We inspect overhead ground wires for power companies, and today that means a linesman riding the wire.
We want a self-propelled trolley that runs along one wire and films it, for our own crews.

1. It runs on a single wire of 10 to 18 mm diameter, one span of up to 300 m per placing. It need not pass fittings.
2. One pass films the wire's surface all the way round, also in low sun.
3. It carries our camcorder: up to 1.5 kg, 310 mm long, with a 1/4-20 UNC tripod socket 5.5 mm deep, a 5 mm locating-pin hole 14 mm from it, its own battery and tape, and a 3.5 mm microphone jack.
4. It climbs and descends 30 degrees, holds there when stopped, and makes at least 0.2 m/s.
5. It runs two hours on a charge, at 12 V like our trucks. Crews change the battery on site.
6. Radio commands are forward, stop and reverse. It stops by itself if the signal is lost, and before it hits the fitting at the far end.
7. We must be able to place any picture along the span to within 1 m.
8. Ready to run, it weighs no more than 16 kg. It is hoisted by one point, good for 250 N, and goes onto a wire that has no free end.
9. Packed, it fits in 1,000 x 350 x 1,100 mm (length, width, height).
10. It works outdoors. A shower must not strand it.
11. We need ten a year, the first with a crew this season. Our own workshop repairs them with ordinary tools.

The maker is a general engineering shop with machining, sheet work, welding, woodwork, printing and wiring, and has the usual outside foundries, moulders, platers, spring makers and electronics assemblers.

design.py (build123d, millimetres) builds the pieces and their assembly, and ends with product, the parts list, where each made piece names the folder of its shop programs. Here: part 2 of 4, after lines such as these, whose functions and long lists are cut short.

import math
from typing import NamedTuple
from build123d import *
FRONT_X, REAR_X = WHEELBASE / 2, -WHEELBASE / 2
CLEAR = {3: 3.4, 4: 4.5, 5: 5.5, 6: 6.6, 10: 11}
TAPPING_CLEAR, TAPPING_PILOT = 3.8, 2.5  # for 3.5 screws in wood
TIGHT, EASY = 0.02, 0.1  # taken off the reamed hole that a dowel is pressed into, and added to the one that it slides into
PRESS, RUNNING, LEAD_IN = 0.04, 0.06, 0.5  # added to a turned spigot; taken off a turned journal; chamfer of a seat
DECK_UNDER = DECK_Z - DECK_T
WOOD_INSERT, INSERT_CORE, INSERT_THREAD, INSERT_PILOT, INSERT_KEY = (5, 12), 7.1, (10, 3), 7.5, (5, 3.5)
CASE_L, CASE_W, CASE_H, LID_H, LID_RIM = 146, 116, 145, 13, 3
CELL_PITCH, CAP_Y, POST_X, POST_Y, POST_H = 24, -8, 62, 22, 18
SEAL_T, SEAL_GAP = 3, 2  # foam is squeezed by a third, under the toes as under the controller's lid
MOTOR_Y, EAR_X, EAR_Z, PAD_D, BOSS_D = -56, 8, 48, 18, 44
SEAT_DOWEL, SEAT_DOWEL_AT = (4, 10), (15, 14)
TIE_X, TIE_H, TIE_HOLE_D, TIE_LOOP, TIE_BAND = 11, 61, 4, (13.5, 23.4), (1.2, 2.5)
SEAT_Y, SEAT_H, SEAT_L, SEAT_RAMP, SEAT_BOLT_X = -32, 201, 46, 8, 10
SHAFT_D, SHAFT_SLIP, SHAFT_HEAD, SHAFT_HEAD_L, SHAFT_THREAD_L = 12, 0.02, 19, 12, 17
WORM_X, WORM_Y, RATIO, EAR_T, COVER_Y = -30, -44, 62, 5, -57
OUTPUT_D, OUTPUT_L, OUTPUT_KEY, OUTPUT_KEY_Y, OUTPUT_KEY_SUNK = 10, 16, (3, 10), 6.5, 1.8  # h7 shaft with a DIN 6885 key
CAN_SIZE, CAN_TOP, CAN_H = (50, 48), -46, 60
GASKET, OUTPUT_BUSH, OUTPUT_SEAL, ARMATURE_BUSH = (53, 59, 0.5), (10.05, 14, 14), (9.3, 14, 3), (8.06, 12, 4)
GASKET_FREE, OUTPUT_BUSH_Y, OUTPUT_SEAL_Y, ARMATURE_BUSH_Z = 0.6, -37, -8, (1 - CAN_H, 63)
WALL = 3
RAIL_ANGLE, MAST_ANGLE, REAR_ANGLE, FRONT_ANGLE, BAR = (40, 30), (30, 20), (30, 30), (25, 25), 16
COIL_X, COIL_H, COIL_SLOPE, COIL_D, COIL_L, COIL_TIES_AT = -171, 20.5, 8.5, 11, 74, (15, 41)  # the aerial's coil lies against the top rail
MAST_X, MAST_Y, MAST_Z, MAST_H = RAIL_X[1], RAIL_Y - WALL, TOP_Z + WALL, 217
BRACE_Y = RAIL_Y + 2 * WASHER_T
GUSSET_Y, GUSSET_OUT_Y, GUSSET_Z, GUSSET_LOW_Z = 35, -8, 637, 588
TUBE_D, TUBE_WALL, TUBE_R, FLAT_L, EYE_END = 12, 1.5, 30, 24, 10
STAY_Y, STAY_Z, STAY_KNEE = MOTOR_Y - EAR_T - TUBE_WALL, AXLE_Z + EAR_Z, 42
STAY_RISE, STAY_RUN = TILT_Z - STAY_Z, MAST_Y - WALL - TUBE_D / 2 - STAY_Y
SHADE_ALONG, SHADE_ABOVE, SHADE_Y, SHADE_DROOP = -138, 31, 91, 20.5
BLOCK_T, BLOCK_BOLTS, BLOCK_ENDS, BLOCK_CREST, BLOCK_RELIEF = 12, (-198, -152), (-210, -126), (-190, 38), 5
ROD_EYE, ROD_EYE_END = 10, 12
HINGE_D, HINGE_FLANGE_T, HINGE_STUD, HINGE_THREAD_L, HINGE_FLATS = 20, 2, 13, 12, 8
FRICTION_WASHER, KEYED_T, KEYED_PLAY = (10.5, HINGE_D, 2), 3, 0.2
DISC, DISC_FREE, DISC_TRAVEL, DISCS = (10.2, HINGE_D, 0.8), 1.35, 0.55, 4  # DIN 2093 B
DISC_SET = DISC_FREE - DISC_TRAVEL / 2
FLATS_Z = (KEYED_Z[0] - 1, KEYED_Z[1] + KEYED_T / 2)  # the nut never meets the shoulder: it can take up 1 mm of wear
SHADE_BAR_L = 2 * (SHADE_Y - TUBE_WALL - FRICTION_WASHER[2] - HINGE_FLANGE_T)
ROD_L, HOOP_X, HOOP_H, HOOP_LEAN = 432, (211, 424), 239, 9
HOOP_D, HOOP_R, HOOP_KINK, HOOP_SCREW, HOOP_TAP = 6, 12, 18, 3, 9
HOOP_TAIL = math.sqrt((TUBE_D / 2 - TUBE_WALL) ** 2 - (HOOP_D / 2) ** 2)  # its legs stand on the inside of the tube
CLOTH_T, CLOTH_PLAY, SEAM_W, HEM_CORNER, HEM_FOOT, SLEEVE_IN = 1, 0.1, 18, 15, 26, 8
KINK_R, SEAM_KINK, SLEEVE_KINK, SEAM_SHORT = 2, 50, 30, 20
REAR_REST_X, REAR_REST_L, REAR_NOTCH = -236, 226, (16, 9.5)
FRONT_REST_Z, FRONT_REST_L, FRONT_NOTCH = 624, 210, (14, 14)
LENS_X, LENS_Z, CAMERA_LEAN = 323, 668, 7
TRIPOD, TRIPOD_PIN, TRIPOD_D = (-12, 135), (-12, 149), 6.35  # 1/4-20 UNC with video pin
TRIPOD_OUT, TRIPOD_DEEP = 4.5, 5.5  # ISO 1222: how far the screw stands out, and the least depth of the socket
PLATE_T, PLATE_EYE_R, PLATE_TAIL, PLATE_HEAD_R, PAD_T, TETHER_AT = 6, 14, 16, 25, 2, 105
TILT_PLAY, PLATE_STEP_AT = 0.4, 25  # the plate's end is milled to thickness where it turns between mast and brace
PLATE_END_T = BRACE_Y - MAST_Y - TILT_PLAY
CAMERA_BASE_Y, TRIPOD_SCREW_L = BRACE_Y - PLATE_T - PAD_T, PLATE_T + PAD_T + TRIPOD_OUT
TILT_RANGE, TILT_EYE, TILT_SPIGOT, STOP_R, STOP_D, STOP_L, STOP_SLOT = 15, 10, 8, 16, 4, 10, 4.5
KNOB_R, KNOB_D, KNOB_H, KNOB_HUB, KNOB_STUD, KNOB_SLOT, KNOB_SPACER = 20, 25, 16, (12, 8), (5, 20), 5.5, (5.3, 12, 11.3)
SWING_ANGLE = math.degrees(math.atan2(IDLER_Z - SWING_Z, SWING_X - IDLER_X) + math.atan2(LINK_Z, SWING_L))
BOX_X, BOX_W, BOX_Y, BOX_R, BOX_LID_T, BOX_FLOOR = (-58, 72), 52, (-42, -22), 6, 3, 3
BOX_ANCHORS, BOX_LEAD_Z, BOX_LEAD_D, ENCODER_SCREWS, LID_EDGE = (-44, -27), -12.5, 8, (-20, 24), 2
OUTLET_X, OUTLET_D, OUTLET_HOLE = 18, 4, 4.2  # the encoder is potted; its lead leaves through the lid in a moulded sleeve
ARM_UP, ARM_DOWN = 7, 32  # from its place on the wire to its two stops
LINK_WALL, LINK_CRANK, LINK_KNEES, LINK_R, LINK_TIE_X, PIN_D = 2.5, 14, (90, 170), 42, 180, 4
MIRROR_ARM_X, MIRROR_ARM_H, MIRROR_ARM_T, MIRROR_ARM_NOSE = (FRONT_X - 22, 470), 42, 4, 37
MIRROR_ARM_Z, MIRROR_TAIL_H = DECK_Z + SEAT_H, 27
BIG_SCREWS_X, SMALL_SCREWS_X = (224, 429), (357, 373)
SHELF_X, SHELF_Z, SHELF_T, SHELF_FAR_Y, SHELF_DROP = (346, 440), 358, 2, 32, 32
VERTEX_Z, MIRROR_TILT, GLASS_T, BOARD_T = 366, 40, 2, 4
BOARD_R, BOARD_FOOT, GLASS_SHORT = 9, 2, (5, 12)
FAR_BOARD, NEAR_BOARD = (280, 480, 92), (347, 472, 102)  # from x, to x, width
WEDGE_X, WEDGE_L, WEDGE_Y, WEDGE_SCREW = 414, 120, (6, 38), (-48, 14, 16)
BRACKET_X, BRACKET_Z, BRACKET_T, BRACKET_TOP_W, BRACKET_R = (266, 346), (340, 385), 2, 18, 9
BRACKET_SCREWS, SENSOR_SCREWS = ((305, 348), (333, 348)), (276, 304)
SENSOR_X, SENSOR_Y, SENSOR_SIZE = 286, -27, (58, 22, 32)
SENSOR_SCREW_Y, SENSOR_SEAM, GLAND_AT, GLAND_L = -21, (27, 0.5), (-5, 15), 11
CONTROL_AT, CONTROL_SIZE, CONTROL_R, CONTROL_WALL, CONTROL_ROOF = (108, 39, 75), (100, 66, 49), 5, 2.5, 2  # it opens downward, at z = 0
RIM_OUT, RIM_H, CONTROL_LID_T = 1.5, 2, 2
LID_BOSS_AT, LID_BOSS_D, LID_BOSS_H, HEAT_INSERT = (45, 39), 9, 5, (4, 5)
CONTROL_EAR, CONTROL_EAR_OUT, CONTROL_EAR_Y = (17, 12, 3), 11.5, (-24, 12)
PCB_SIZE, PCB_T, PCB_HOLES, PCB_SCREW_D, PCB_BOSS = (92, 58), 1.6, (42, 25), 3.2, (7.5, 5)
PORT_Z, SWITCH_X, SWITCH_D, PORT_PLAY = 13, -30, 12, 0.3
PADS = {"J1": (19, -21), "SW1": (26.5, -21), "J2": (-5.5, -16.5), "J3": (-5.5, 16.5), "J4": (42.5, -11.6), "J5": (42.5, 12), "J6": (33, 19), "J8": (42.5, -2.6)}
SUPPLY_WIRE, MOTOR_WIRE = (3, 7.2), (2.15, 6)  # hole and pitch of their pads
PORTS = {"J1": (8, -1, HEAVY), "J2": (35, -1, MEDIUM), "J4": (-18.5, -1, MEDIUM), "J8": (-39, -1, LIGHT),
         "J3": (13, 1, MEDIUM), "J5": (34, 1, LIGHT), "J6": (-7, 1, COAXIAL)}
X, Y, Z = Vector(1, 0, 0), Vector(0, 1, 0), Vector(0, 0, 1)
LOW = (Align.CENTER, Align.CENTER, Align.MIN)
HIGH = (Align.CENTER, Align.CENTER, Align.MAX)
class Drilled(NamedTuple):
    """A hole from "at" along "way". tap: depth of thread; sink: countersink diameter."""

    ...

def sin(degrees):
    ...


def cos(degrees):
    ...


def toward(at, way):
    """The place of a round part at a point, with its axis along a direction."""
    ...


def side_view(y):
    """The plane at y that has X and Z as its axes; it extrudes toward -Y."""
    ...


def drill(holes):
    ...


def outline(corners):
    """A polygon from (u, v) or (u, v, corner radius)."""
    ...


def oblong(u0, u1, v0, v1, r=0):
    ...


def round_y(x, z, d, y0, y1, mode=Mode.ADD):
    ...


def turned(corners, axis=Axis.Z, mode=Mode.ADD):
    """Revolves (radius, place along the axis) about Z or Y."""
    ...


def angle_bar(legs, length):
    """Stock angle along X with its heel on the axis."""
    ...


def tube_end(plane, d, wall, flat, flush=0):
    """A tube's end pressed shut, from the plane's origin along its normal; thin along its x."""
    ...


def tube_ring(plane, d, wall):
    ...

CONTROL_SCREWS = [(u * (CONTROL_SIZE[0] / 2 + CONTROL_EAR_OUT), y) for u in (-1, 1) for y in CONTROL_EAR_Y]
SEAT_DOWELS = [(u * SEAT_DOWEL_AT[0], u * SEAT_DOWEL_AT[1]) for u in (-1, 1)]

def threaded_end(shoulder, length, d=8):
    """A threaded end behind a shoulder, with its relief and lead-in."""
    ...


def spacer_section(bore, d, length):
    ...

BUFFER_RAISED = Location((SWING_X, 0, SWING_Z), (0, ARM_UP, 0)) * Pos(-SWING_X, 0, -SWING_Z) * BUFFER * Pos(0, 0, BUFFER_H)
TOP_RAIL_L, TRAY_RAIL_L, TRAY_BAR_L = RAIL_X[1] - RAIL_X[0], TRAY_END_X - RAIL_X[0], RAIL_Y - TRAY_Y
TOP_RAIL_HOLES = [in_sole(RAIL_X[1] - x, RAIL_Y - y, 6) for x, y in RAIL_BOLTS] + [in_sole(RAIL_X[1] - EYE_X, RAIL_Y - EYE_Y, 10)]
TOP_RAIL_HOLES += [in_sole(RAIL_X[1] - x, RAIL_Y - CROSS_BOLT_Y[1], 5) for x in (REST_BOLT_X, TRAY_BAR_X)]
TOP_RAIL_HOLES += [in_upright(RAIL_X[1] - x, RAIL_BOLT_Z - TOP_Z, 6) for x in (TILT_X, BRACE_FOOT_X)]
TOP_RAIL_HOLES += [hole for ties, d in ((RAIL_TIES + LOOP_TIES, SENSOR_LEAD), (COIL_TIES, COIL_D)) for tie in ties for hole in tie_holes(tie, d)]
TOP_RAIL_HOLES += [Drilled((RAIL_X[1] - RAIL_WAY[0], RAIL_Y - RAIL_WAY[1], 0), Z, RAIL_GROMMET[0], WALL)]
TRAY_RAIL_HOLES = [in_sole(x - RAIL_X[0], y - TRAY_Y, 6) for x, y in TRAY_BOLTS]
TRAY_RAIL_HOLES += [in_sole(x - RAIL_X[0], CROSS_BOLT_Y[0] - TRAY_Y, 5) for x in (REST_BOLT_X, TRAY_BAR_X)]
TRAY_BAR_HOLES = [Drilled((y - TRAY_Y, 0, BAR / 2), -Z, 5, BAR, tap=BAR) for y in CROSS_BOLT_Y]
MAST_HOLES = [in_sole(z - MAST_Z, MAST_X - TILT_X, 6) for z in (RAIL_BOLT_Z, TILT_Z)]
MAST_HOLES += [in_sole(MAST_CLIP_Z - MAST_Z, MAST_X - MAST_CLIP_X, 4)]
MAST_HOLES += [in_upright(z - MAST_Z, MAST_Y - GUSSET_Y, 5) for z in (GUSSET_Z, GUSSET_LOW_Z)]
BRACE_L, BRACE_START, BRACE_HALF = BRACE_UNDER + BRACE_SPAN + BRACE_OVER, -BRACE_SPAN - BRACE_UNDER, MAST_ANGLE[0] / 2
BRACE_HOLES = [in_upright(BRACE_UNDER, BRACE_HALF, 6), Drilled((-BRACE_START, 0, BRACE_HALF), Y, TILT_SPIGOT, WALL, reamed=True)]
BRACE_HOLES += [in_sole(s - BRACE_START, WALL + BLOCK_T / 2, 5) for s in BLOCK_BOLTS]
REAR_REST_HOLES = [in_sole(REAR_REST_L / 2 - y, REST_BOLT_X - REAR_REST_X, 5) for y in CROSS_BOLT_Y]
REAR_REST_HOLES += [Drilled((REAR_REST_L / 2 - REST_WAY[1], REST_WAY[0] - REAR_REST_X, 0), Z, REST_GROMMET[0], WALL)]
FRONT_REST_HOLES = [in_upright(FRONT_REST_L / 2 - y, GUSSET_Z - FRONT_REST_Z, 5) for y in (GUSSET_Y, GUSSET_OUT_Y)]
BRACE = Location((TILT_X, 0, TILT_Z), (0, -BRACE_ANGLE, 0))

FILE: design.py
# Arcs about the top bolt, as radius, middle, half angle and width: the stop pin ends the tilt in one, the knob's stud runs free in the other.
BRACE_SLOTS = [(STOP_R, 0, TILT_RANGE - math.degrees((STOP_SLOT - STOP_D) / 2 / STOP_R), STOP_SLOT), (KNOB_R, 180, TILT_RANGE + 1, KNOB_SLOT)]


def drilled_angle(legs, length, holes, notch=None):
    with BuildPart() as bar:
        angle_bar(legs, length)
        drill(holes)
        if notch:
            wide, deep = notch
            with BuildSketch(side_view(WALL)):
                with Locations(*[(length / 2 + v * SHADE_Y, legs[1]) for v in (-1, 1)]):
                    SlotOverall(2 * deep, wide, rotation=90)
            extrude(amount=WALL, mode=Mode.SUBTRACT)
    return bar.part


def make_top_rail():
    return drilled_angle(RAIL_ANGLE, TOP_RAIL_L, TOP_RAIL_HOLES)


def make_tray_rail():
    return drilled_angle(RAIL_ANGLE, TRAY_RAIL_L, TRAY_RAIL_HOLES)


def make_mast():
    return drilled_angle(MAST_ANGLE, MAST_H, MAST_HOLES)


def make_brace():
    with BuildPart() as brace:
        add(drilled_angle(MAST_ANGLE[::-1], BRACE_L, BRACE_HOLES))
        for r, middle, half, wide in BRACE_SLOTS:
            with BuildSketch(side_view(WALL)):
                with BuildLine(mode=Mode.PRIVATE):
                    arc = CenterArc((-BRACE_START, BRACE_HALF), r, middle - half, 2 * half)
                SlotArc(arc, wide)
            extrude(amount=WALL, mode=Mode.SUBTRACT)
    return brace.part


def make_rear_rest():
    return drilled_angle(REAR_ANGLE, REAR_REST_L, REAR_REST_HOLES, REAR_NOTCH)


def make_front_rest():
    return drilled_angle(FRONT_ANGLE, FRONT_REST_L, FRONT_REST_HOLES, FRONT_NOTCH)


def drilled_bar(length, holes):
    with BuildPart() as bar:
        Box(length, BAR, BAR, align=(Align.MIN, Align.CENTER, Align.CENTER))
        drill(holes)
    return bar.part


def make_tray_bar():
    return drilled_bar(TRAY_BAR_L, TRAY_BAR_HOLES)


def gusset_blank():
    low, top, out, back = GUSSET_LOW_Z - GUSSET_Z, FRONT_REST_Z + FRONT_ANGLE[1] - GUSSET_Z, GUSSET_OUT_Y - GUSSET_Y, MAST_Y - GUSSET_Y
    with BuildSketch() as blank:
        add(outline([(back, top, 2), (out - 12, top, 2), (out - 12, -top, 2), (-back, low - 10, 4), (back, low - 10, 2)]))
        with Locations((0, 0), (out, 0), (0, low)):
            Circle(CLEAR[5] / 2, mode=Mode.SUBTRACT)
    return blank.sketch


def make_gusset():
    with BuildPart() as gusset:
        extrude(gusset_blank(), WALL)
    return gusset.part


STAY_HOLES = [Drilled((0, -TUBE_WALL, 0), Y, CLEAR[6], 2 * TUBE_WALL), Drilled((0, STAY_RUN + TUBE_D / 2, STAY_RISE), -Y, CLEAR[6], 2 * TUBE_WALL)]
STAY_PATH = [(0, -EYE_END), (0, STAY_KNEE), (STAY_RUN, STAY_RISE - STAY_KNEE), (STAY_RUN, STAY_RISE + EYE_END)]


def make_stay():
    shut = FLAT_L + 1.2 * TUBE_D
    start, end = (0, shut - EYE_END), (STAY_RUN, STAY_RISE + EYE_END - shut)
    with BuildPart() as stay:
        with BuildLine(Plane.YZ) as path:
            FilletPolyline(start, *STAY_PATH[1:3], end, radius=TUBE_R)
        sweep(tube_ring(Plane.XY.offset(start[1]), TUBE_D, TUBE_WALL), path.line)
        tube_end(Plane((0, *STAY_PATH[0]), Y, Z), TUBE_D, TUBE_WALL, FLAT_L)
        tube_end(Plane((0, *STAY_PATH[-1]), Y, -Z), TUBE_D, TUBE_WALL, FLAT_L, flush=1)
        drill(STAY_HOLES)
    return stay.part


# ---------------------------------------------------------------- shades
BLOCK_SOLE, BLOCK_SEAT, BLOCK_STEP = WALL - BRACE_HALF, SHADE_ABOVE - BAR / 2, SHADE_ALONG - BAR / 2
BLOCK_Y = BRACE_Y + WALL + BLOCK_T / 2
BLOCK_HOLES = [Drilled((s, BLOCK_SOLE, BLOCK_T / 2), Y, 5, 14, tap=11) for s in BLOCK_BOLTS]
BLOCK_HOLES += [Drilled((SHADE_ALONG, BLOCK_SEAT, BLOCK_T / 2), -Y, 5, 14, tap=11)]
SHADE_BAR_HOLES = [Drilled((SHADE_BAR_L / 2 + BLOCK_Y, 0, BAR / 2), -Z, CLEAR[5], BAR)]
BAR_ENDS = (((0, 0, 0), X), ((SHADE_BAR_L, 0, 0), -X))
SHADE_BAR_HOLES += [Drilled(*end, 6, HINGE_STUD + 5, tap=HINGE_STUD + 2) for end in BAR_ENDS]
SHADE_AXIS = (BRACE * Pos(SHADE_ALONG, 0, SHADE_ABOVE)).position


def block_outline():
    return outline([(BLOCK_ENDS[0], BLOCK_SOLE), (BLOCK_ENDS[1], BLOCK_SOLE), (BLOCK_ENDS[1], BLOCK_SEAT), (BLOCK_STEP, BLOCK_SEAT),
                    (BLOCK_STEP, BLOCK_CREST[1]), BLOCK_CREST, (BLOCK_ENDS[0], BRACE_HALF)])


def make_shade_block():
    with BuildPart() as block:
        extrude(block_outline(), BLOCK_T)
        drill([Drilled((BLOCK_STEP, BLOCK_SEAT, 0), Z, BLOCK_RELIEF, BLOCK_T), *BLOCK_HOLES])
    return block.part


def make_shade_bar():
    return drilled_bar(SHADE_BAR_L, SHADE_BAR_HOLES)


def make_shade_pin():
    """It is screwed home in the bar by its flats, which then keep the steel washers, and so the nut, from turning with the rod."""
    r, flange, shoulder = (ROD_EYE - RUNNING) / 2, HINGE_D / 2, FLATS_Z[1]
    stud = [(x, -z) for x, z in threaded_end(0, HINGE_STUD, 6)[::-1]]
    with BuildPart() as pin:
        turned([*stud, (flange, 0), (flange, HINGE_FLANGE_T), (r, HINGE_FLANGE_T), (r, shoulder - LEAD_IN), (r - LEAD_IN, shoulder), *threaded_end(shoulder, HINGE_THREAD_L, 6)])
        with Locations(*[(0, v * (HINGE_FLATS / 2 + 1), FLATS_Z[0]) for v in (-1, 1)]):
            Box(ROD_EYE, 2, shoulder - FLATS_Z[0], align=LOW, mode=Mode.SUBTRACT)
    return pin.part


def keyed_blank():
    with BuildSketch(mode=Mode.PRIVATE) as hole:
        Circle((ROD_EYE + KEYED_PLAY) / 2)
        Rectangle(HINGE_D, HINGE_FLATS + KEYED_PLAY, mode=Mode.INTERSECT)
    with BuildSketch() as blank:
        Circle(HINGE_D / 2)
        add(hole.sketch, mode=Mode.SUBTRACT)
    return blank.sketch


def make_shade_washer():
    with BuildPart() as washer:
        extrude(keyed_blank(), KEYED_T)
    return washer.part


ROD_HOLES = [Drilled((0, -TUBE_WALL, 0), Y, ROD_EYE, 2 * TUBE_WALL, reamed=True)]
ROD_HOLES += [Drilled((x, 0, v * TUBE_D / 2), Z * -v, d, 2 * TUBE_WALL) for x in HOOP_X for v, d in ((1, HOOP_D + 0.1), (-1, HOOP_SCREW + 0.2))]


def make_shade_rod():
    full = FLAT_L + 1.2 * TUBE_D - ROD_EYE_END
    with BuildPart() as rod:
        extrude(tube_ring(Plane.YZ.offset(full), TUBE_D, TUBE_WALL), ROD_L - full)
        tube_end(Plane((-ROD_EYE_END, 0, 0), Y, X), TUBE_D, TUBE_WALL, FLAT_L)
        drill(ROD_HOLES)
    return rod.part


def hoop_at(leg, z):
    """Where a leg of the hoop is at a height above the rod."""
    return Vector(HOOP_X[leg] - (z - HOOP_KINK) * sin(HOOP_LEAN) / cos(HOOP_LEAN), z)


HOOP_PATH = [Vector(HOOP_X[0], -HOOP_TAIL), hoop_at(0, HOOP_KINK), hoop_at(0, HOOP_H), hoop_at(1, HOOP_H), hoop_at(1, HOOP_KINK), Vector(HOOP_X[1], -HOOP_TAIL)]
HOOP_HOLES = [Drilled((x, 0, -HOOP_TAIL), Z, HOOP_SCREW, HOOP_TAP + 2, tap=HOOP_TAP) for x in HOOP_X]


def make_shade_hoop():
    with BuildPart() as hoop:
        with BuildLine(Plane.XZ) as path:
            FilletPolyline(*[(p.X, p.Y) for p in HOOP_PATH], radius=HOOP_R)
        with BuildSketch(Plane((HOOP_X[0], 0, -HOOP_TAIL))):
            Circle(HOOP_D / 2)
        sweep(path=path.line)
        drill(HOOP_HOLES)
    return hoop.part


class Hem(NamedTuple):
    """A tunnel along one edge of the cloth. Each fold is an angle, a mean radius and the flat after it; the seam then lies on the cloth, and is stitched to it."""

    start: Vector
    end: Vector
    folds: list
    short: float  # by so much the seam is shorter at each end


# The cloth lies flat: x along the rod, y up the hoop. Each hem runs anticlockwise round it, and folds down.
HEM_R, SLEEVE_R, KINK_MEAN = (HOOP_D + CLOTH_T) / 2 + CLOTH_PLAY, (TUBE_D + CLOTH_T) / 2 + CLOTH_PLAY, KINK_R + CLOTH_T / 2
SEAM_Z = HEM_R - CLOTH_T - CLOTH_PLAY


def slope(r, angle, level):
    """The flat that leads at this angle from a wrap of radius r to a kink that ends at a level off the wrap's axis."""
    return (r * cos(angle) - KINK_MEAN * (1 - cos(angle)) + level) / sin(angle)


HEM_FOLDS = [(180 + SEAM_KINK, HEM_R, slope(HEM_R, SEAM_KINK, SEAM_Z)), (-SEAM_KINK, KINK_MEAN, 1)]
SLEEVE_FOLDS = [(-SLEEVE_KINK, KINK_MEAN, slope(SLEEVE_R, SLEEVE_KINK, -HEM_R)), (SLEEVE_KINK + 180 + SEAM_KINK, SLEEVE_R, slope(SLEEVE_R, SEAM_KINK, SEAM_Z)), HEM_FOLDS[1]]
SLEEVE_X = (HOOP_X[0] + SLEEVE_IN, HOOP_X[1] - SLEEVE_IN)
SLEEVE_TOP = (KINK_MEAN + SLEEVE_R) * sin(SLEEVE_KINK) + SLEEVE_FOLDS[0][2] * cos(SLEEVE_KINK)
HEMS = [Hem(Vector(SLEEVE_X[0], SLEEVE_TOP), Vector(SLEEVE_X[1], SLEEVE_TOP), SLEEVE_FOLDS, SEAM_SHORT + 4),
        Hem(hoop_at(1, HEM_FOOT), hoop_at(1, HOOP_H - HEM_CORNER), HEM_FOLDS, 0),
        Hem(hoop_at(1, HOOP_H) - X * HEM_CORNER, hoop_at(0, HOOP_H) + X * HEM_CORNER, HEM_FOLDS, SEAM_SHORT),
        Hem(hoop_at(0, HOOP_H - HEM_CORNER), hoop_at(0, HEM_FOOT), HEM_FOLDS, 0)]
CLOTH_NECK = [Vector(x, HEM_FOOT - SLEEVE_IN) for x in SLEEVE_X]
CLOTH_FIELD = [*HEMS[0][:2], CLOTH_NECK[1], *(end for hem in HEMS[1:] for end in hem[:2]), CLOTH_NECK[0]]


def make_shade_cloth():
    with BuildPart() as cloth:
        extrude(Plane.XY.offset(HEM_R - CLOTH_T / 2) * outline([(p.X, p.Y) for p in CLOTH_FIELD]), CLOTH_T)
        for hem in HEMS:
            along, length = (hem.end - hem.start).normalized(), (hem.end - hem.start).length
            edge = Plane(hem.start + Z * HEM_R, along, along.cross(Z))  # its normal is the way that the cloth runs on; its y is up
            for angle, r, flat in hem.folds:
                axis = Axis(edge.origin - edge.y_dir * math.copysign(r, angle), along * math.copysign(1, angle))
                revolve(edge * oblong(0, length, -CLOTH_T / 2, CLOTH_T / 2), axis, abs(angle))
                edge = Plane(edge.location * Pos(0, -math.copysign(r, angle), 0) * Rot(angle, 0, 0) * Pos(0, math.copysign(r, angle), 0))
                extrude(edge * oblong(0, length, -CLOTH_T / 2, CLOTH_T / 2), flat)
                edge = edge.offset(flat)
            extrude(edge * oblong(hem.short, length - hem.short, -CLOTH_T / 2, CLOTH_T / 2), SEAM_W)
    return cloth.part


# ---------------------------------------------------------------- camera mount
CAMERA = Location((LENS_X, 0, LENS_Z), (0, -CAMERA_LEAN, 0))
PAD_AT = (TRIPOD[0], (TRIPOD[1] + TRIPOD_PIN[1]) / 2)


def on_plate(along):
    """A point on the axis of the brace, in the plane of the camera plate."""
    point = (CAMERA.inverse() * BRACE * Pos(along, 0, 0)).position
    return Vector(point.X, point.Z)


PLATE_STEP = Plane(on_plate(PLATE_STEP_AT) + Z * PLATE_END_T, on_plate(PLATE_STEP_AT) - on_plate(0), Z)
PLATE_HOLES = [Drilled(at, Z, d, PLATE_T, reamed=True) for at, d in (((*TRIPOD_PIN, 0), 5 - TIGHT), (tuple(on_plate(STOP_R)), STOP_D - TIGHT), (tuple(on_plate(0)), TILT_EYE))]
PLATE_HOLES += [Drilled(tuple(on_plate(along)), Z, d, PLATE_T, tap=PLATE_T) for along, d in ((-KNOB_R, KNOB_STUD[0]), (TETHER_AT, 4))]


def plate_blank():
    tail, head = on_plate(-PLATE_TAIL), Vector(PAD_AT)
    way = (head - tail).normalized()
    spread = math.degrees(math.asin((PLATE_HEAD_R - PLATE_EYE_R) / (head - tail).length))
    left, right = way.rotate(Axis.Z, 90 + spread), way.rotate(Axis.Z, -90 - spread)
    with BuildSketch() as blank:
        with BuildLine():
            Line(tail + right * PLATE_EYE_R, head + right * PLATE_HEAD_R)
            ThreePointArc(head + right * PLATE_HEAD_R, head + way * PLATE_HEAD_R, head + left * PLATE_HEAD_R)
            Line(head + left * PLATE_HEAD_R, tail + left * PLATE_EYE_R)
            ThreePointArc(tail + left * PLATE_EYE_R, tail - way * PLATE_EYE_R, tail + right * PLATE_EYE_R)
        make_face()
        with Locations(TRIPOD):
            Circle(CLEAR[6] / 2, mode=Mode.SUBTRACT)
    return blank.sketch


def make_camera_plate():
    with BuildPart() as plate:
        extrude(plate_blank(), PLATE_T, dir=Z)
        with BuildSketch(PLATE_STEP):
            Rectangle(PLATE_STEP_AT + PLATE_TAIL + 2 * PLATE_EYE_R, 2 * PLATE_HEAD_R, align=(Align.MAX, Align.CENTER))
        extrude(amount=PLATE_T - PLATE_END_T, mode=Mode.SUBTRACT)
        drill(PLATE_HOLES)
    return plate.part


def make_knob_spacer():
    with BuildPart() as spacer:
        turned(spacer_section(*KNOB_SPACER))
    return spacer.part


def pad_blank():
    with BuildSketch() as blank:
        with Locations(PAD_AT):
            Circle(PLATE_HEAD_R - 1)
        with Locations(TRIPOD, TRIPOD_PIN):
            Circle(3.5, mode=Mode.SUBTRACT)
    return blank.sketch


def make_camera_pad():
    with BuildPart() as pad:
        extrude(pad_blank(), PAD_T)
    return pad.part


# ---------------------------------------------------------------- mirror unit
MIRROR_ARM_HOLES = [Drilled((x, 0, MIRROR_ARM_T), -Z, CLEAR[5], MIRROR_ARM_T, sink=11.2) for x in BIG_SCREWS_X]
MIRROR_ARM_HOLES += [Drilled((x, 0, MIRROR_ARM_T), -Z, CLEAR[4], MIRROR_ARM_T, sink=9) for x in SMALL_SCREWS_X]
MIRROR_ARM_HOLES += [Drilled((x, z - MIRROR_ARM_Z, MIRROR_ARM_T), -Z, 4, MIRROR_ARM_T, tap=MIRROR_ARM_T) for x, z in BRACKET_SCREWS]
MIRROR_ARM_HOLES += [Drilled((FRONT_X + x, z, 0), Z, SEAT_DOWEL[0] + EASY, MIRROR_ARM_T, reamed=True) for x, z in SEAT_DOWELS]
SHELF_Y = SEAT_Y + MIRROR_ARM_T
SHELF_BOLTS = [(BIG_SCREWS_X[1], 5), *((x, 4) for x in SMALL_SCREWS_X)]
WEDGE_SCREWS = [(WEDGE_X + x, v * WEDGE_SCREW[2]) for x in WEDGE_SCREW[:2] for v in (-1, 1)]


def mirror_arm_blank():
    (root, tip), half = MIRROR_ARM_X, MIRROR_ARM_H / 2
    # its tail ends square to the buffer of the measuring arm, and is that arm's upper stop
    strike, lean = BUFFER_RAISED.position - Z * MIRROR_ARM_Z, SWING_ANGLE + ARM_UP
    tail = [(strike.X + (strike.Z - z) * cos(lean) / sin(lean), z, 1) for z in (half, half - MIRROR_TAIL_H)] + [(root, half - MIRROR_TAIL_H, 6)]
    with BuildSketch() as blank:
        add(outline([(root, -half, 2), (tip - MIRROR_ARM_NOSE, -half, 2), (tip, MIRROR_ARM_NOSE - half, 2), (tip, half, 2), *tail]))
        with Locations(*[(FRONT_X + u * SEAT_BOLT_X, 0) for u in (-1, 1)]):
            Circle(CLEAR[5] / 2, mode=Mode.SUBTRACT)
    return blank.sketch


def make_mirror_arm():
    with BuildPart() as arm:
        extrude(mirror_arm_blank(), MIRROR_ARM_T)
        drill(MIRROR_ARM_HOLES)
    return arm.part


def folded_section(wide, drop, t):
    """A top of this width with a leg down its near edge; the outer corner is the origin."""
    return outline([(0, -drop), (t, -drop), (t, -t, t), (wide, -t), (wide, 0), (0, 0, 2 * t)])


def make_mirror_shelf():
    with BuildPart() as shelf:
        extrude(Plane.YZ.offset(SHELF_X[0]) * folded_section(SHELF_FAR_Y - SHELF_Y, SHELF_DROP, SHELF_T), SHELF_X[1] - SHELF_X[0])
        drill(Drilled((x, 0, MIRROR_ARM_Z - SHELF_Z), Y, CLEAR[size], SHELF_T) for x, size in SHELF_BOLTS)
        drill(Drilled((x, y - SHELF_Y, 0), -Z, TAPPING_CLEAR, SHELF_T) for x, y in WEDGE_SCREWS)
    return shelf.part


WEDGE_SECTION = [(WEDGE_Y[0], 0), (WEDGE_Y[1], 0)]
WEDGE_SECTION += [(y, VERTEX_Z - SHELF_Z + (y * sin(MIRROR_TILT) - GLASS_T - BOARD_T) / cos(MIRROR_TILT)) for y in WEDGE_Y[::-1]]
# both wedges are alike, so each has pilots for either side
WEDGE_PILOTS = [Drilled((u * x, WEDGE_SCREW[2], 0), Z, TAPPING_PILOT, 9) for x in WEDGE_SCREW[:2] for u in (-1, 1)]


def make_mirror_wedge():
    with BuildPart() as wedge:
        extrude(Plane.YZ * outline(WEDGE_SECTION), WEDGE_L / 2, both=True)
        drill(WEDGE_PILOTS)
    return wedge.part


def board_blank(size):
    half, wide = (size[1] - size[0]) / 2, size[2]
    return outline([(-half, 0, 2), (half, 0, 2), (half, wide, BOARD_R), (-half, wide, BOARD_R)])


def make_far_board():
    with BuildPart() as board:
        extrude(board_blank(FAR_BOARD), BOARD_T)
    return board.part


def make_near_board():
    with BuildPart() as board:
        extrude(board_blank(NEAR_BOARD), BOARD_T)
    return board.part


def mirror_glass(size):
    with BuildPart() as glass:
        Box(size[1] - size[0] - GLASS_SHORT[0], size[2] - GLASS_SHORT[1], GLASS_T, align=(Align.CENTER, Align.MIN, Align.MIN))
    return glass.part


def make_sensor_bracket():
    drop = BRACKET_Z[1] - BRACKET_Z[0]
    with BuildPart() as bracket:
        extrude(Plane.YZ.offset(BRACKET_X[0]) * folded_section(BRACKET_TOP_W, drop, BRACKET_T), BRACKET_X[1] - BRACKET_X[0])
        fillet(bracket.edges().filter_by(Axis.Y).group_by(Axis.Z)[0], BRACKET_R)
        drill(Drilled((x, 0, z - BRACKET_Z[1]), Y, CLEAR[4], BRACKET_T) for x, z in BRACKET_SCREWS)
        drill(Drilled((x, SENSOR_SCREW_Y - SEAT_Y + BRACKET_T, 0), -Z, CLEAR[3], BRACKET_T) for x in SENSOR_SCREWS)
    return bracket.part


# ---------------------------------------------------------------- controller
PCB_SCREWS = [(u * PCB_HOLES[0], v * PCB_HOLES[1]) for u in (-1, 1) for v in (-1, 1)]
BATTERY_PADS, SWITCH_PADS = ([(x, y + v * SUPPLY_WIRE[1] / 2) for v in (-1, 1)] for x, y in (PADS["J1"], PADS["SW1"]))
MOTOR_PADS = [(x, y + v * MOTOR_WIRE[1]) for x, y in (PADS["J2"], PADS["J3"]) for v in (-1, 0, 1)]
LID_SCREWS = [(u * LID_BOSS_AT[0], v * LID_BOSS_AT[1]) for u in (-1, 1) for v in (-1, 1)]

PCB_BACK_Z = CONTROL_SIZE[2] - CONTROL_ROOF - PCB_BOSS[1]
EAR_UNDER = DECK_UNDER - CONTROL_AT[2] - CONTROL_EAR[2]


def control_outline(out):
    """The outside of the walls, grown by so much."""
    x, y = CONTROL_SIZE[0] / 2 + out, CONTROL_SIZE[1] / 2 + out
    return oblong(-x, x, -y, y, CONTROL_R + out)


def in_wall(x, side):
    """On the outside of a long wall, facing out."""
    return Location(Plane((x, side * CONTROL_SIZE[1] / 2, PORT_Z), X, Y * side))


def make_control_housing():
    (long, _, high), (reach, wide, thick) = CONTROL_SIZE, CONTROL_EAR
    with BuildPart() as housing:
        extrude(control_outline(0), high)
        extrude(control_outline(RIM_OUT), RIM_H)
        for y in CONTROL_EAR_Y:
            extrude(Plane.XY.offset(EAR_UNDER) * oblong(-long / 2 - reach, long / 2 + reach, y - wide / 2, y + wide / 2, 4), thick)
        for x, y in LID_SCREWS:
            with Locations((x, y, -SEAL_GAP)):
                Cylinder(LID_BOSS_D / 2, SEAL_GAP + LID_BOSS_H, align=LOW)  # the lid stops on these, with the seal squeezed by a third
            with Locations((x, y - math.copysign(LID_BOSS_D / 2, y), 0)):
                Box(LID_BOSS_D, LID_BOSS_D, LID_BOSS_H, align=LOW)
        extrude(control_outline(-CONTROL_WALL), high - CONTROL_ROOF, mode=Mode.SUBTRACT)
        with Locations(*[(x, y, PCB_BACK_Z) for x, y in PCB_SCREWS]):
            Cylinder(PCB_BOSS[0] / 2, PCB_BOSS[1], align=LOW)
        drill(Drilled((x, y, z), Z, *HEAT_INSERT) for spots, z in ((LID_SCREWS, -SEAL_GAP), (PCB_SCREWS, PCB_BACK_Z)) for x, y in spots)
        drill(Drilled((x, y, EAR_UNDER), Z, TAPPING_CLEAR, thick) for x, y in CONTROL_SCREWS)
        for x, side, d in (*((x, side, size.thread) for x, side, size in PORTS.values()), (SWITCH_X, 1, SWITCH_D)):
            drill([Drilled(in_wall(x, side).position, Y * -side, d + PORT_PLAY, CONTROL_WALL)])
    return housing.part


def seal_blank():
    with BuildSketch() as blank:
        add(control_outline(RIM_OUT - 0.2))
        add(control_outline(-CONTROL_WALL), mode=Mode.SUBTRACT)
    return blank.sketch


def make_control_seal():
    with BuildPart() as seal:
        extrude(seal_blank(), SEAL_T)
    return seal.part


def control_lid_blank():
    with BuildSketch() as blank:
        add(oblong(*(v * (CONTROL_SIZE[0] / 2 + RIM_OUT) for v in (-1, 1)), *(v * (LID_BOSS_AT[1] + LID_BOSS_D / 2) for v in (-1, 1)), CONTROL_R))
        with Locations(*LID_SCREWS):
            Circle(CLEAR[3] / 2, mode=Mode.SUBTRACT)
    return blank.sketch


def make_control_lid():
    with BuildPart() as lid:
        extrude(control_lid_blank(), CONTROL_LID_T)
    return lid.part


def make_control_board():
    with BuildPart() as board:
        Box(*PCB_SIZE, PCB_T, align=LOW)
        drill(Drilled((x, y, 0), Z, PCB_SCREW_D, PCB_T) for x, y in PCB_SCREWS)
        drill(Drilled((x, y, 0), Z, SUPPLY_WIRE[0], PCB_T) for x, y in BATTERY_PADS + SWITCH_PADS)
        drill(Drilled((x, y, 0), Z, MOTOR_WIRE[0], PCB_T) for x, y in MOTOR_PADS)
    return board.part


# ---------------------------------------------------------------- bought: gearmotor
COVER_SCREWS = [(31 * cos(a), 31 * sin(a)) for a in (50, -50, 130)]


def make_gear_housing():
    with BuildPart() as housing:
        turned([(0, 0), (29, 0), (29, -8), (32, -8), (32, -30, 4), (27, -30), (27, -35), (29.5, -35), (29.5, COVER_Y), (0, COVER_Y)], Axis.Y)
        for v in (-1, 1):
            extrude(Plane.XZ * outline([(-15, v * 20), (21, v * 20), (EAR_X + 8, v * (EAR_Z + 10), 8), (EAR_X - 11, v * (EAR_Z + 10), 8)]), EAR_T)
            round_y(EAR_X, v * EAR_Z, CLEAR[6], -EAR_T, 0, Mode.SUBTRACT)
        for x, z in COVER_SCREWS:
            round_y(x, z, 10, COVER_Y, -32)
        with Locations((WORM_X, WORM_Y, CAN_TOP)):
            Cylinder(10, 72, align=LOW)
            Cone(19, 10.5, 16, align=LOW)
        with BuildSketch(Plane((WORM_X, WORM_Y, CAN_TOP))):
            RectangleRounded(CAN_SIZE[0] + 4, CAN_SIZE[1] + 4, 12)
        extrude(amount=5)
        # gear chamber, worm tunnel and bush seats
        turned([(0, -37), (9, -37), (9, -14), (24, -14), (24, -37), (26.5, -37), (26.5, COVER_Y), (0, COVER_Y)], Axis.Y, Mode.SUBTRACT)
        round_y(0, 0, 10.6, COVER_Y, 0, Mode.SUBTRACT)
        round_y(0, 0, 19, -5, 0, Mode.SUBTRACT)
        for (_, d, length), y in ((GASKET, COVER_Y), (OUTPUT_BUSH, OUTPUT_BUSH_Y), (OUTPUT_SEAL, OUTPUT_SEAL_Y)):
            round_y(0, 0, d, y, y + length, Mode.SUBTRACT)
        with Locations((WORM_X, WORM_Y, CAN_TOP + ARMATURE_BUSH_Z[1])):
            Cylinder(ARMATURE_BUSH[1] / 2, ARMATURE_BUSH[2], align=LOW, mode=Mode.SUBTRACT)
        with Locations((WORM_X, WORM_Y, CAN_TOP)):
            Cylinder(4.3, 69, align=LOW, mode=Mode.SUBTRACT)
        with Locations((WORM_X, WORM_Y, 0)):
            Cylinder(7, 30, mode=Mode.SUBTRACT)
    return housing.part


def make_gear_cover():
    with BuildPart() as cover:
        turned([(0, COVER_Y), (29.5, COVER_Y), (29.5, COVER_Y - 1.5), (26, COVER_Y - 1.5), (24, COVER_Y - 6, 2), (0, COVER_Y - 6)], Axis.Y)
        for x, z in COVER_SCREWS:
            round_y(x, z, 10, COVER_Y - 1.5, COVER_Y)
            round_y(x, z, 6.5, COVER_Y - 4, COVER_Y)
    return cover.part


SWITCH_BOX = side_view(COVER_Y - 6) * Location((-7, 1), -48)


def make_park_switch():
    with BuildPart() as box:
        extrude(SWITCH_BOX * oblong(-15, 15, -17, 8, 3), 18)
    return box.part


def make_terminal_plate():
    with BuildPart() as plate:
        extrude(SWITCH_BOX * oblong(-17, 18, 8, 14, 2), 19)
        for u in (-14, 15):
            extrude(SWITCH_BOX * oblong(u - 2, u + 2, 13, 17, 1), 15)
    return plate.part


MOTOR_PLUG_U, MOTOR_PLUG_V, MOTOR_PLUG_H = (-10, 12), (-26, -17), 15


def make_motor_connector():
    with BuildPart() as plug:
        extrude(SWITCH_BOX * oblong(*MOTOR_PLUG_U, *MOTOR_PLUG_V, 1.5), MOTOR_PLUG_H)
    return plug.part


def make_motor_can():
    with BuildPart() as can:
        with BuildSketch():
            RectangleRounded(*CAN_SIZE, 10)
        extrude(amount=-CAN_H)
        fillet(can.edges().group_by(Axis.Z)[0], 4)
        with BuildSketch():
            RectangleRounded(CAN_SIZE[0] - 4, CAN_SIZE[1] - 4, 8)
        extrude(amount=5 - CAN_H, mode=Mode.SUBTRACT)
        Cylinder(ARMATURE_BUSH[1] / 2, CAN_H - 1, align=HIGH, mode=Mode.SUBTRACT)
    return can.part


def make_field_magnet():
    with BuildPart() as magnet:
        with BuildSketch(Plane.XY.offset(-18)):
            add(oblong(8, CAN_SIZE[0] / 2 - 2, -14, 14))
            Circle(17.5, mode=Mode.SUBTRACT)
        extrude(amount=-32)
    return magnet.part


def make_motor_brush():
    with BuildPart() as brush:
        with BuildSketch():
            add(oblong(5, 19, -3, 3))
            Circle(8.05, mode=Mode.SUBTRACT)
        extrude(amount=-7)
    return brush.part


def make_armature():
    worm = -CAN_TOP
    threads = [p for k in range(-4, 5) for p in ((4.2, worm + 2.5 * k - 1), (6, worm + 2.5 * k - 0.3), (6, worm + 2.5 * k + 0.3), (4.2, worm + 2.5 * k + 1))]
    with BuildPart() as armature:
        turned([(0, 1.2 - CAN_H), (4, 1.2 - CAN_H), (4, -54), (13, -54), (13, -49), (17, -49), (17, -19), (13, -19), (13, -11), (8, -11), (8, -0.5), (4, -0.5),
                (4, worm - 12), *threads, (4, worm + 12), (4, 68.8), (0, 68.8)])
        with Locations((0, 0, -34)):
            with PolarLocations(16, 10):
                Box(4, 2, 30, mode=Mode.SUBTRACT)
    return armature.part


def make_worm_wheel():
    bore = (OUTPUT_D - SHAFT_SLIP) / 2
    with BuildPart() as wheel:
        turned([(bore, -37.2), (9, -37.2), (9, -41), (20, -41), (20, -39), (23.8, -39), (23.8, -49), (20, -49), (20, -47), (9, -47), (9, COVER_Y + 0.2), (bore, COVER_Y + 0.2)], Axis.Y)
    return wheel.part


OUTPUT_KEY_SEAT = Plane((OUTPUT_D / 2 - OUTPUT_KEY_SUNK, OUTPUT_KEY_Y, 0), Y, X)


def make_motor_shaft():
    r = (OUTPUT_D - SHAFT_SLIP) / 2
    with BuildPart() as shaft:
        turned([(0, COVER_Y + 0.2), (r, COVER_Y + 0.2), (r, OUTPUT_L - LEAD_IN), (r - LEAD_IN, OUTPUT_L), (0, OUTPUT_L)], Axis.Y)
        with BuildSketch(OUTPUT_KEY_SEAT):
            SlotOverall(*OUTPUT_KEY[::-1])
        extrude(amount=OUTPUT_KEY[0], mode=Mode.SUBTRACT)
    return shaft.part


# ---------------------------------------------------------------- bought: camcorder
JACK, JACK_PIN, JACK_GRIP = toward((22, 34, 170), X), (3.5, 14), (8, 20)  # for the microphone: 3.5 mm, IEC 60603-11


def make_camcorder_body():
    with BuildPart() as body:
        extrude(side_view(CAMERA_BASE_Y) * outline([(-36, 66, 5), (4, 62, 4), (22, 70, 3), (22, 279, 4), (-36, 282, 4)]), 76)
        grip = outline([(-36, 54, 3), (-22, 52, 3), (-20, 63), (8, 63, 3), (8, 158), (-58, 158, 2), (-46, 84, 20)])
        with BuildPart() as hand:
            extrude(side_view(-6) * grip, 42)
            chamfer(hand.faces().sort_by(Axis.Y)[0].edges(), 1.5)
        extrude(side_view(-30) * oblong(4, 22, 72, 279, 3), 8)
        with Locations((-25, -24, 28)):
            Cylinder(11, 40, align=LOW)  # microphone
        with Locations((0, 0, 20)):
            Cylinder(19, 50, align=LOW)  # lens barrel
        with Locations((0, 0, 28), (0, 0, 44)):
            Cylinder(20, 10, align=LOW)
        with Locations(toward((18, 8, 57), X)):
            Cylinder(2, 8, align=LOW)  # zoom lever
        with Locations(toward((-36, 0, 206), -X)):
            Cylinder(4, 7, align=LOW)  # plug of the side lead
        for y in (16, 26, 36):
            with Locations((22, y, 180), (22, y, 160), (22, y, 100)):
                Box(2, 6, 11)  # keys
        with Locations(JACK):
            Cylinder((JACK_PIN[0] - TIGHT) / 2, JACK_PIN[1] + 1, align=HIGH, mode=Mode.SUBTRACT)
        round_y(*TRIPOD, TRIPOD_D, CAMERA_BASE_Y - TRIPOD_DEEP, CAMERA_BASE_Y, Mode.SUBTRACT)
        round_y(*TRIPOD_PIN, 5.2, CAMERA_BASE_Y - 6, CAMERA_BASE_Y, Mode.SUBTRACT)
    return body.part


def make_camcorder_hood():
    with BuildPart() as hood:
        with BuildSketch(Plane.XY.offset(1)):
            RectangleRounded(52, 50, 15)
        extrude(amount=19)
        fillet(hood.edges().group_by(Axis.Z)[-1], 5)
        with BuildSketch(Plane.XY.offset(1)):
            RectangleRounded(47, 45, 13)
        extrude(amount=12, mode=Mode.SUBTRACT)
    return hood.part


def make_camcorder_lens():
    with BuildPart() as lens:
        with Locations((0, 0, 11)):
            Cylinder(16, 2, align=LOW)
    return lens.part


def make_camcorder_door():
    with BuildPart() as door:
        extrude(Plane.YZ.offset(22) * outline([(-37, 122, 2), (4, 122, 2), (4, 196), (42, 196, 2), (42, 274, 2), (-37, 274, 2)]), 2)
        for y, z in ((-28, 267), (36, 267), (-17, 134)):
            with Locations(toward((24, y, z), X)):
                Cylinder(3, 2, align=LOW)
    return door.part


def make_camcorder_pack():
    with BuildPart() as pack:
        extrude(Plane.XY.offset(158) * outline([(-44, -32), (-44, -52, 4), (-3, -52, 3), (3, -45, 3), (3, -32)]), 108)
        extrude(side_view(-52) * oblong(-26, -7, 248, 265, 1), 3)  # latch
        with BuildSketch(side_view(-51.5)):  # seam of its cell door
            add(oblong(-32, -8, 157, 200))
            add(oblong(-31.2, -8.8, 157, 199.2), mode=Mode.SUBTRACT)
        extrude(amount=1, mode=Mode.SUBTRACT)
    return pack.part


FINDER = Pos(-26, -19, 0)


def make_camcorder_finder():
    with BuildPart() as finder:
        with Locations(FINDER * Pos(0, 0, 266)):
            Cylinder(21, 14, align=LOW)
        extrude(side_view(CAMERA_BASE_Y) * oblong(-36, 22, 200, 290), 76, mode=Mode.SUBTRACT)
    return finder.part


def make_camcorder_eyecup():
    with BuildPart() as cup:
        turned([(0, 282), (24, 282, 2), (24, 290), (22, 292), (27, 297, 3), (26, 308, 2), (21, 308), (12, 294), (0, 294)])
    return cup.part


# ---------------------------------------------------------------- bought: battery
LID_TOP = CASE_H + LID_H


def make_battery_case():
    with BuildPart() as case:
        with BuildSketch():
            RectangleRounded(CASE_L, CASE_W, 6)
        extrude(amount=CASE_H)
        fillet(case.edges().group_by(Axis.Z)[0], 3)
    return case.part


def make_battery_lid():
    with BuildPart() as lid:
        with BuildSketch(Plane.XY.offset(CASE_H)):
            RectangleRounded(CASE_L + 2 * LID_RIM, CASE_W + 2 * LID_RIM, 7)
        extrude(amount=LID_H)
        fillet(lid.edges().group_by(Axis.Z)[-1], 2)
    return lid.part


def make_vent_cap():
    with BuildPart() as cap:
        Cylinder(9.5, 7, align=LOW)
        fillet(cap.edges().group_by(Axis.Z)[-1], 2)
        Box(17, 3, 10, align=LOW)
        Box(3, 17, 10, align=LOW)
    return cap.part


def make_battery_post():
    with BuildPart() as post:
        Cone(9, 7, 6, align=LOW)
        Box(13, 7, POST_H + 6, align=LOW)
        with Locations(toward((0, -7, POST_H), Y)):
            Cylinder(4.5, 14, align=LOW)  # terminal bolt
    return post.part


HANDLE = [(-71, -22, 0), (-79, -28, 13), (-88, -38, 10), (-88, -52, 13), (-84, -68, 4), (-70, -78, -6), (-16, -92, -13), (40, -98, -16), (66, -92, -6), (82, -66, 2), (85, -40, 9),
          (79, -27, 13), (71, -22, 0)]
GRIP_SPAN = (0.24, 0.6)
STRAND = [(66, -91, -18), (82, -72, -18), (86, -54, -12), (CASE_L / 2 + LID_RIM, -44, -6.5)]  # the rope is double from the grip on


def handle_line():
    return Edge.make_spline([Vector(x, y, LID_TOP + z) for x, y, z in HANDLE], tangents=[Z, -Z], scale=False)


def make_battery_rope():
    line = handle_line()
    with BuildPart() as rope:
        with BuildSketch(Plane(line @ 0, z_dir=line % 0)):
            Circle(3)
        sweep(path=line)
        second = Edge.make_spline([line @ GRIP_SPAN[1], *(Vector(x, y, LID_TOP + z) for x, y, z in STRAND)], tangents=[line % GRIP_SPAN[1], -X], scale=False)
        with BuildSketch(Plane(second @ 0, z_dir=second % 0)):
            Circle(2.6)
        sweep(path=second)
    return rope.part


def make_battery_grip():
    line = handle_line().trim(*GRIP_SPAN)
    with BuildPart() as grip:
        with BuildSketch(Plane(line @ 0, z_dir=line % 0)):
            Circle(7.5)
            Circle(3.4, mode=Mode.SUBTRACT)
        sweep(path=line)
    return grip.part


# ---------------------------------------------------------------- bought: small electrics
def make_end_sensor():
    long, wide, high = SENSOR_SIZE
    with BuildPart() as sensor:
        Box(long, wide, high, align=LOW)
        fillet(sensor.edges().filter_by(Axis.Y).group_by(Axis.Z)[-1], 2)
        with BuildSketch(Plane.XY.offset(SENSOR_SEAM[0])):  # seam of its lid
            Rectangle(long, wide)
            Rectangle(long - 2 * SENSOR_SEAM[1], wide - 2 * SENSOR_SEAM[1], mode=Mode.SUBTRACT)
        extrude(amount=SENSOR_SEAM[1], mode=Mode.SUBTRACT)
        Box(long + 8, wide, 6, align=LOW)
        with Locations(*[(u * (long / 2 + 2), 0.3 - wide / 2, -5) for u in (-1, 1)]):
            Cylinder(1.5, 12.5, align=LOW)  # screws of its foot
        drill(Drilled((x - SENSOR_X, SENSOR_SCREW_Y - SENSOR_Y, 0), Z, 3, 8) for x in SENSOR_SCREWS)
    return sensor.part


def make_sensor_nose():
    with BuildPart() as nose:
        turned([(0, 0), (9, 0), (9, 6), (7, 6), (7, 9), (8, 9), (8, 22, 2), (0, 22)])
    return nose.part


def make_sensor_gland():
    with BuildPart() as gland:
        turned([(0, 0), (6, 0), (6, 6), (5, 7), (4, GLAND_L), (0, GLAND_L)])
    return gland.part


def make_encoder():
    with BuildPart() as encoder:
        turned([(0, 7), (10, 7), (10, 0), (14, 0), (14, 6), (11, 7), (11, 12, 1.5), (0, 12)])
        with BuildSketch():
            add(oblong(ENCODER_SCREWS[0] - 4, ENCODER_SCREWS[1] + 4, -4, 4, 3))
            Circle(10, mode=Mode.SUBTRACT)
            with Locations(*[(x, 0) for x in ENCODER_SCREWS]):
                Circle(CLEAR[3] / 2, mode=Mode.SUBTRACT)
        extrude(amount=2)
        with Locations((OUTLET_X, 0, 0)):
            Cylinder(OUTLET_D / 2, BOX_LID_T, align=HIGH)
    return encoder.part


def in_line(d, length):
    """A round fitting on a lead, tapered at each end, with its far half a little thicker."""
    with BuildPart() as fitting:
        turned([(0, 0), (0.3 * d, 0), (0.45 * d, 6), (0.45 * d, length / 2 - 2), (d / 2, length / 2), (d / 2, length - 6), (0.3 * d, length), (0, length)])
    return fitting.part


def make_charging_cap():
    with BuildPart() as cap:
        Cone(5, 1, 18, align=LOW)
    return cap.part


def make_aerial_coil():
    r = COIL_D / 2
    with BuildPart() as body:
        turned([(0, 0), (0.6 * r, 0), (r, 6), (r, COIL_L - 6), (0.6 * r, COIL_L), (0, COIL_L)])
    return body.part


def make_microphone_plug():
    (pin, deep), (grip, long) = JACK_PIN, JACK_GRIP
    with BuildPart() as plug:
        turned([(0, -deep), (pin / 2, -deep, 1), (pin / 2, 0), (grip / 2, 0), (grip / 2, 0.6 * long), (0.35 * grip, long), (0, long)])
    return plug.part


def make_cord_switch():
    with BuildPart() as switch:
        extrude(Plane.XZ * outline([(-8, 0, 2), (8, 0, 2), (14, 28, 60), (8, 56, 2), (-8, 56, 2), (-14, 28, 60)]), 9, both=True)
        fillet(switch.faces().filter_by(Axis.Y).edges(), 1.8)
        with BuildSketch(side_view(-8)):
            with Locations((0, 28)):
                SlotOverall(24, 12, rotation=90)
        extrude(amount=1, mode=Mode.SUBTRACT)
        with BuildSketch(side_view(-8)):
            with Locations((0, 28)):
                SlotOverall(19, 8, rotation=90)
        extrude(amount=3.5)  # rocker
    return switch.part


def make_main_switch():
    with BuildPart() as switch:
        Box(17.5, 29, 20, align=HIGH)
        Cylinder(SWITCH_D / 2, 12, align=LOW)
        with Locations(Location((0, 0, 8), (10, 0, 0))):
            Cone(2, 2.5, 18, align=LOW)
        with Locations((0, 0, -20), (0, 9.5, -20)):
            Box(6.3, 0.8, 8, align=HIGH)
    return switch.part


def make_switch_nut():
    with BuildPart() as nut:
        with BuildSketch():
            RegularPolygon(7.5, 6, major_radius=False)
            Circle(SWITCH_D / 2, mode=Mode.SUBTRACT)
        extrude(amount=2.5)
    return nut.part


PORT_NUT_H, PORT_FLANGE_T, PORT_TAIL = 2.5, 2, 10


def panel_socket(size):
    """The outside of the wall is at z = 0; a rubber ring under the flange seals it."""
    r, flange, seat = size.thread / 2, size.nut / 2 + 0.5, -CONTROL_WALL
    with BuildPart() as socket:
        turned([(0, seat - PORT_TAIL), (r - 1, seat - PORT_TAIL), (r - 1, seat - PORT_FLANGE_T), (flange, seat - PORT_FLANGE_T), (flange, seat), (r, seat),
                (r, size.nose - LEAD_IN), (r - LEAD_IN, size.nose), (r - 1.2, size.nose), (r - 1.2, 2), (0, 2)])
    return socket.part


def panel_nut(size):
    with BuildPart() as nut:
        with BuildSketch():
            RegularPolygon(size.nut / 2, 6, major_radius=False)
            Circle(size.thread / 2, mode=Mode.SUBTRACT)
        extrude(amount=PORT_NUT_H)
    return nut.part


def cable_plug(size):
    """As it sits on its socket: a coupling ring, the body and a gland."""
    r, start, ring, end = size.plug_d / 2, PORT_NUT_H + 1, size.nose + 5, size.plug_l
    with BuildPart() as plug:
        turned([(0, size.nose), (size.thread / 2, size.nose), (size.thread / 2, start), (r, start), (r, ring), (0.8 * r, ring), (0.8 * r, 0.85 * end), (0.6 * r, end), (0, end)])
    return plug.part


def rubber_grommet(hole, bore, wall):
    """It is pushed in from z = 0; its barb opens behind the wall."""
    inner, seat = bore / 2, hole / 2
    with BuildPart() as grommet:
        turned([(inner, -1.5), (seat + 1.5, -1.5), (seat + 1.5, 0), (seat, 0), (seat, wall), (seat + 0.8, wall), (seat - 0.5, wall + 1.5), (inner, wall + 1.5)])
    return grommet.part


def cable_tie(bundle):
    with BuildPart() as tie:
        Cylinder(bundle / 2 + 1.2, 3.6)
        with Locations((0, -bundle / 2 - 2.3, 0)):
            Box(6.4, 4.6, 6.2)
        Cylinder(bundle / 2, 7, mode=Mode.SUBTRACT)
    return tie.part


def p_clip(size):
    """The leads run along Y; the screw is at +X."""
    r, screw, half = size.d / 2 + size.band, size.d / 2 + size.reach, size.wide / 2
    with BuildPart() as clip:
        extrude(outline([(0, -half), (screw + half, -half, 0.8 * half), (screw + half, half, 0.8 * half), (0, half)]), size.legs)
        round_y(0, r, 2 * r, -half, half)
        round_y(0, r, size.d, -half, half, Mode.SUBTRACT)
        drill([Drilled((screw, 0, 0), Z, size.hole, size.legs)])
    return clip.part


def rib_tie(loop):
    """It comes through the web at the origin, and goes round the rib and the leads beside it."""
    (wide, deep), (thick, band) = loop, TIE_BAND
    with BuildPart() as tie:
        with BuildSketch():
            add(oblong(-thick / 2, wide + 1.5 * thick, -deep - thick, thick, 1.5))
            add(oblong(thick / 2, wide + thick / 2, -deep, 0, 0.3), mode=Mode.SUBTRACT)
        extrude(amount=band / 2, both=True)
        with Locations((wide - 2, -deep - 2, 0)):
            Box(4.6, 4, 4.6)
    return tie.part


def rail_tie(d):
    """It goes round what lies at the origin, and through two holes of the rail behind it."""
    r, (thick, band) = d / 2, TIE_BAND
    with BuildPart() as tie:
        with BuildSketch():
            for out, mode in ((thick, Mode.ADD), (0, Mode.SUBTRACT)):
                side, back = r + out, r + WALL + out
                add(outline([(-side, -side, side - 0.2), (side, -side, side - 0.2), (side, back, 0.3 + out), (-side, back, 0.3 + out)]), mode=mode)
        extrude(amount=band / 2, both=True)
        with Locations((0, -r - 2.3, 0)):
            Box(4.6, 4, 4.6)
    return tie.part


def make_rod_plug():
    stem, rib = TUBE_D / 2 - TUBE_WALL - 0.2, TUBE_D / 2 - TUBE_WALL + 0.25
    with BuildPart() as plug:
        turned([(0, -4.5), (stem, -4.5), (rib, -2.5), (stem, -2.5), (rib, -0.5), (stem, -0.5), (stem, 0), (TUBE_D / 2, 0), (TUBE_D / 2, 3, 2), (0, 3)])
    return plug.part


def make_receiver():
    with BuildPart() as receiver:
        Box(30, 5, 16, align=LOW)
    return receiver.part


# ---------------------------------------------------------------- bought: standard parts
HEXAGON = {3: 5.5, 4: 7, 5: 8, 6: 10, 8: 13, 10: 16}
BOLT_HEAD = {5: 3.5, 6: 4}
NUT_H = {3: 2.4, 4: 3.2, 5: 4.7, 6: 5.2, 8: 6.8, 10: 8.4}
NYLON_H = {3: 4, 4: 5, 5: 6.2, 6: 7, 8: 9.2, 10: 11.4}
PAN_HEAD = {3: (5.6, 2.4), 3.5: (6.6, 2.9), 4: (8, 3.1)}


def hexagon(d, high):
    with BuildSketch(mode=Mode.PRIVATE) as flats:
        RegularPolygon(HEXAGON[d] / 2, 6, major_radius=False)
    extrude(flats.sketch, high)


def hex_bolt(d, length):
    with BuildPart() as bolt:
        hexagon(d, BOLT_HEAD[d])
        Cylinder(d / 2, length, align=HIGH)
    return bolt.part


def nut(d, locking=True):
    with BuildPart() as part:
        hexagon(d, NUT_H[d])
        if locking:
            Cylinder(0.45 * HEXAGON[d], NYLON_H[d], align=LOW)
        Cylinder(d / 2, 30, mode=Mode.SUBTRACT)
    return part.part


def cross_recess(d, top):
    with Locations((0, 0, top)):
        Box(d, d / 5, d / 3, align=HIGH, mode=Mode.SUBTRACT)
        Box(d / 5, d, d / 3, align=HIGH, mode=Mode.SUBTRACT)


def pan_screw(d, length):
    across, high = PAN_HEAD[d]
    with BuildPart() as screw:
        turned([(0, -length), (d / 2, -length), (d / 2, 0), (across / 2, 0), (across / 2, high, 0.55 * high), (0, high)])
        cross_recess(d, high)
    return screw.part


def sunk_screw(d, length, across):
    with BuildPart() as screw:
        turned([(0, -length), (d / 2, -length), (d / 2, (d - across) / 2), (across / 2, 0), (0, 0)])
        cross_recess(d, 0)
    return screw.part


def ring(bore, d, high):
    with BuildPart() as part:
        Cylinder(d / 2, high, align=LOW)
        if bore:
            Cylinder(bore / 2, high, align=LOW, mode=Mode.SUBTRACT)
    return part.part


def bearing(bore, d, width):
    """The inner and the outer ring."""
    race = bore + 0.32 * (d - bore)
    return ring(bore, race, width), ring(race + 0.6, d, width)


def eye_bolt(d, length, outer, inner, collar, middle):
    with BuildPart() as eye:
        Cylinder(d / 2, length, align=HIGH)
        Cone(collar / 2, collar / 4, middle - inner / 2 - 1, align=LOW)
        with Locations(Location((0, 0, middle), (90, 0, 0))):
            Torus((outer + inner) / 4, (outer - inner) / 4)
    return eye.part


def make_disc_spring():
    """As it is set; its outer edge stands on z = 0."""
    bore, d, t = DISC
    with BuildPart() as disc:
        turned([(d / 2, 0), (d / 2, t), (bore / 2, DISC_SET), (bore / 2, DISC_SET - t)])
    return disc.part


def make_heat_insert():
    with BuildPart() as insert:
        turned(spacer_section(3, HEAT_INSERT[0], 1 - HEAT_INSERT[1]))
    return insert.part


def make_wood_insert():
    (d, length), crest = WOOD_INSERT, INSERT_THREAD[0] / 2
    with BuildPart() as insert:
        turned([(d / 2, -length), (INSERT_CORE / 2, -length), (crest, 1 - length), (crest, 0), (d / 2, 0)])
        with BuildSketch():
            RegularPolygon(INSERT_KEY[0] / 2 + 0.1, 6, major_radius=False)
        extrude(amount=-INSERT_KEY[1], mode=Mode.SUBTRACT)
    return insert.part


def make_spring_pin():
    r, length = PIN_D / 2, BOX_Y[1] - BOX_Y[0]
    with BuildPart() as pin:
        turned([(r - 0.8, 0), (r - 0.4, 0), (r, 0.75), (r, length - 0.75), (r - 0.4, length), (r - 0.8, length)])
        with Locations((0, -r, 0)):
            Box(0.5, PIN_D, length, align=LOW, mode=Mode.SUBTRACT)
    return pin.part


def parallel_key(wide, length):
    with BuildPart() as key:
        with BuildSketch():
            SlotOverall(length, wide)
        extrude(amount=wide)
        chamfer(key.edges().group_by(Axis.Z)[0] + key.edges().group_by(Axis.Z)[-1], 0.2)
    return key.part
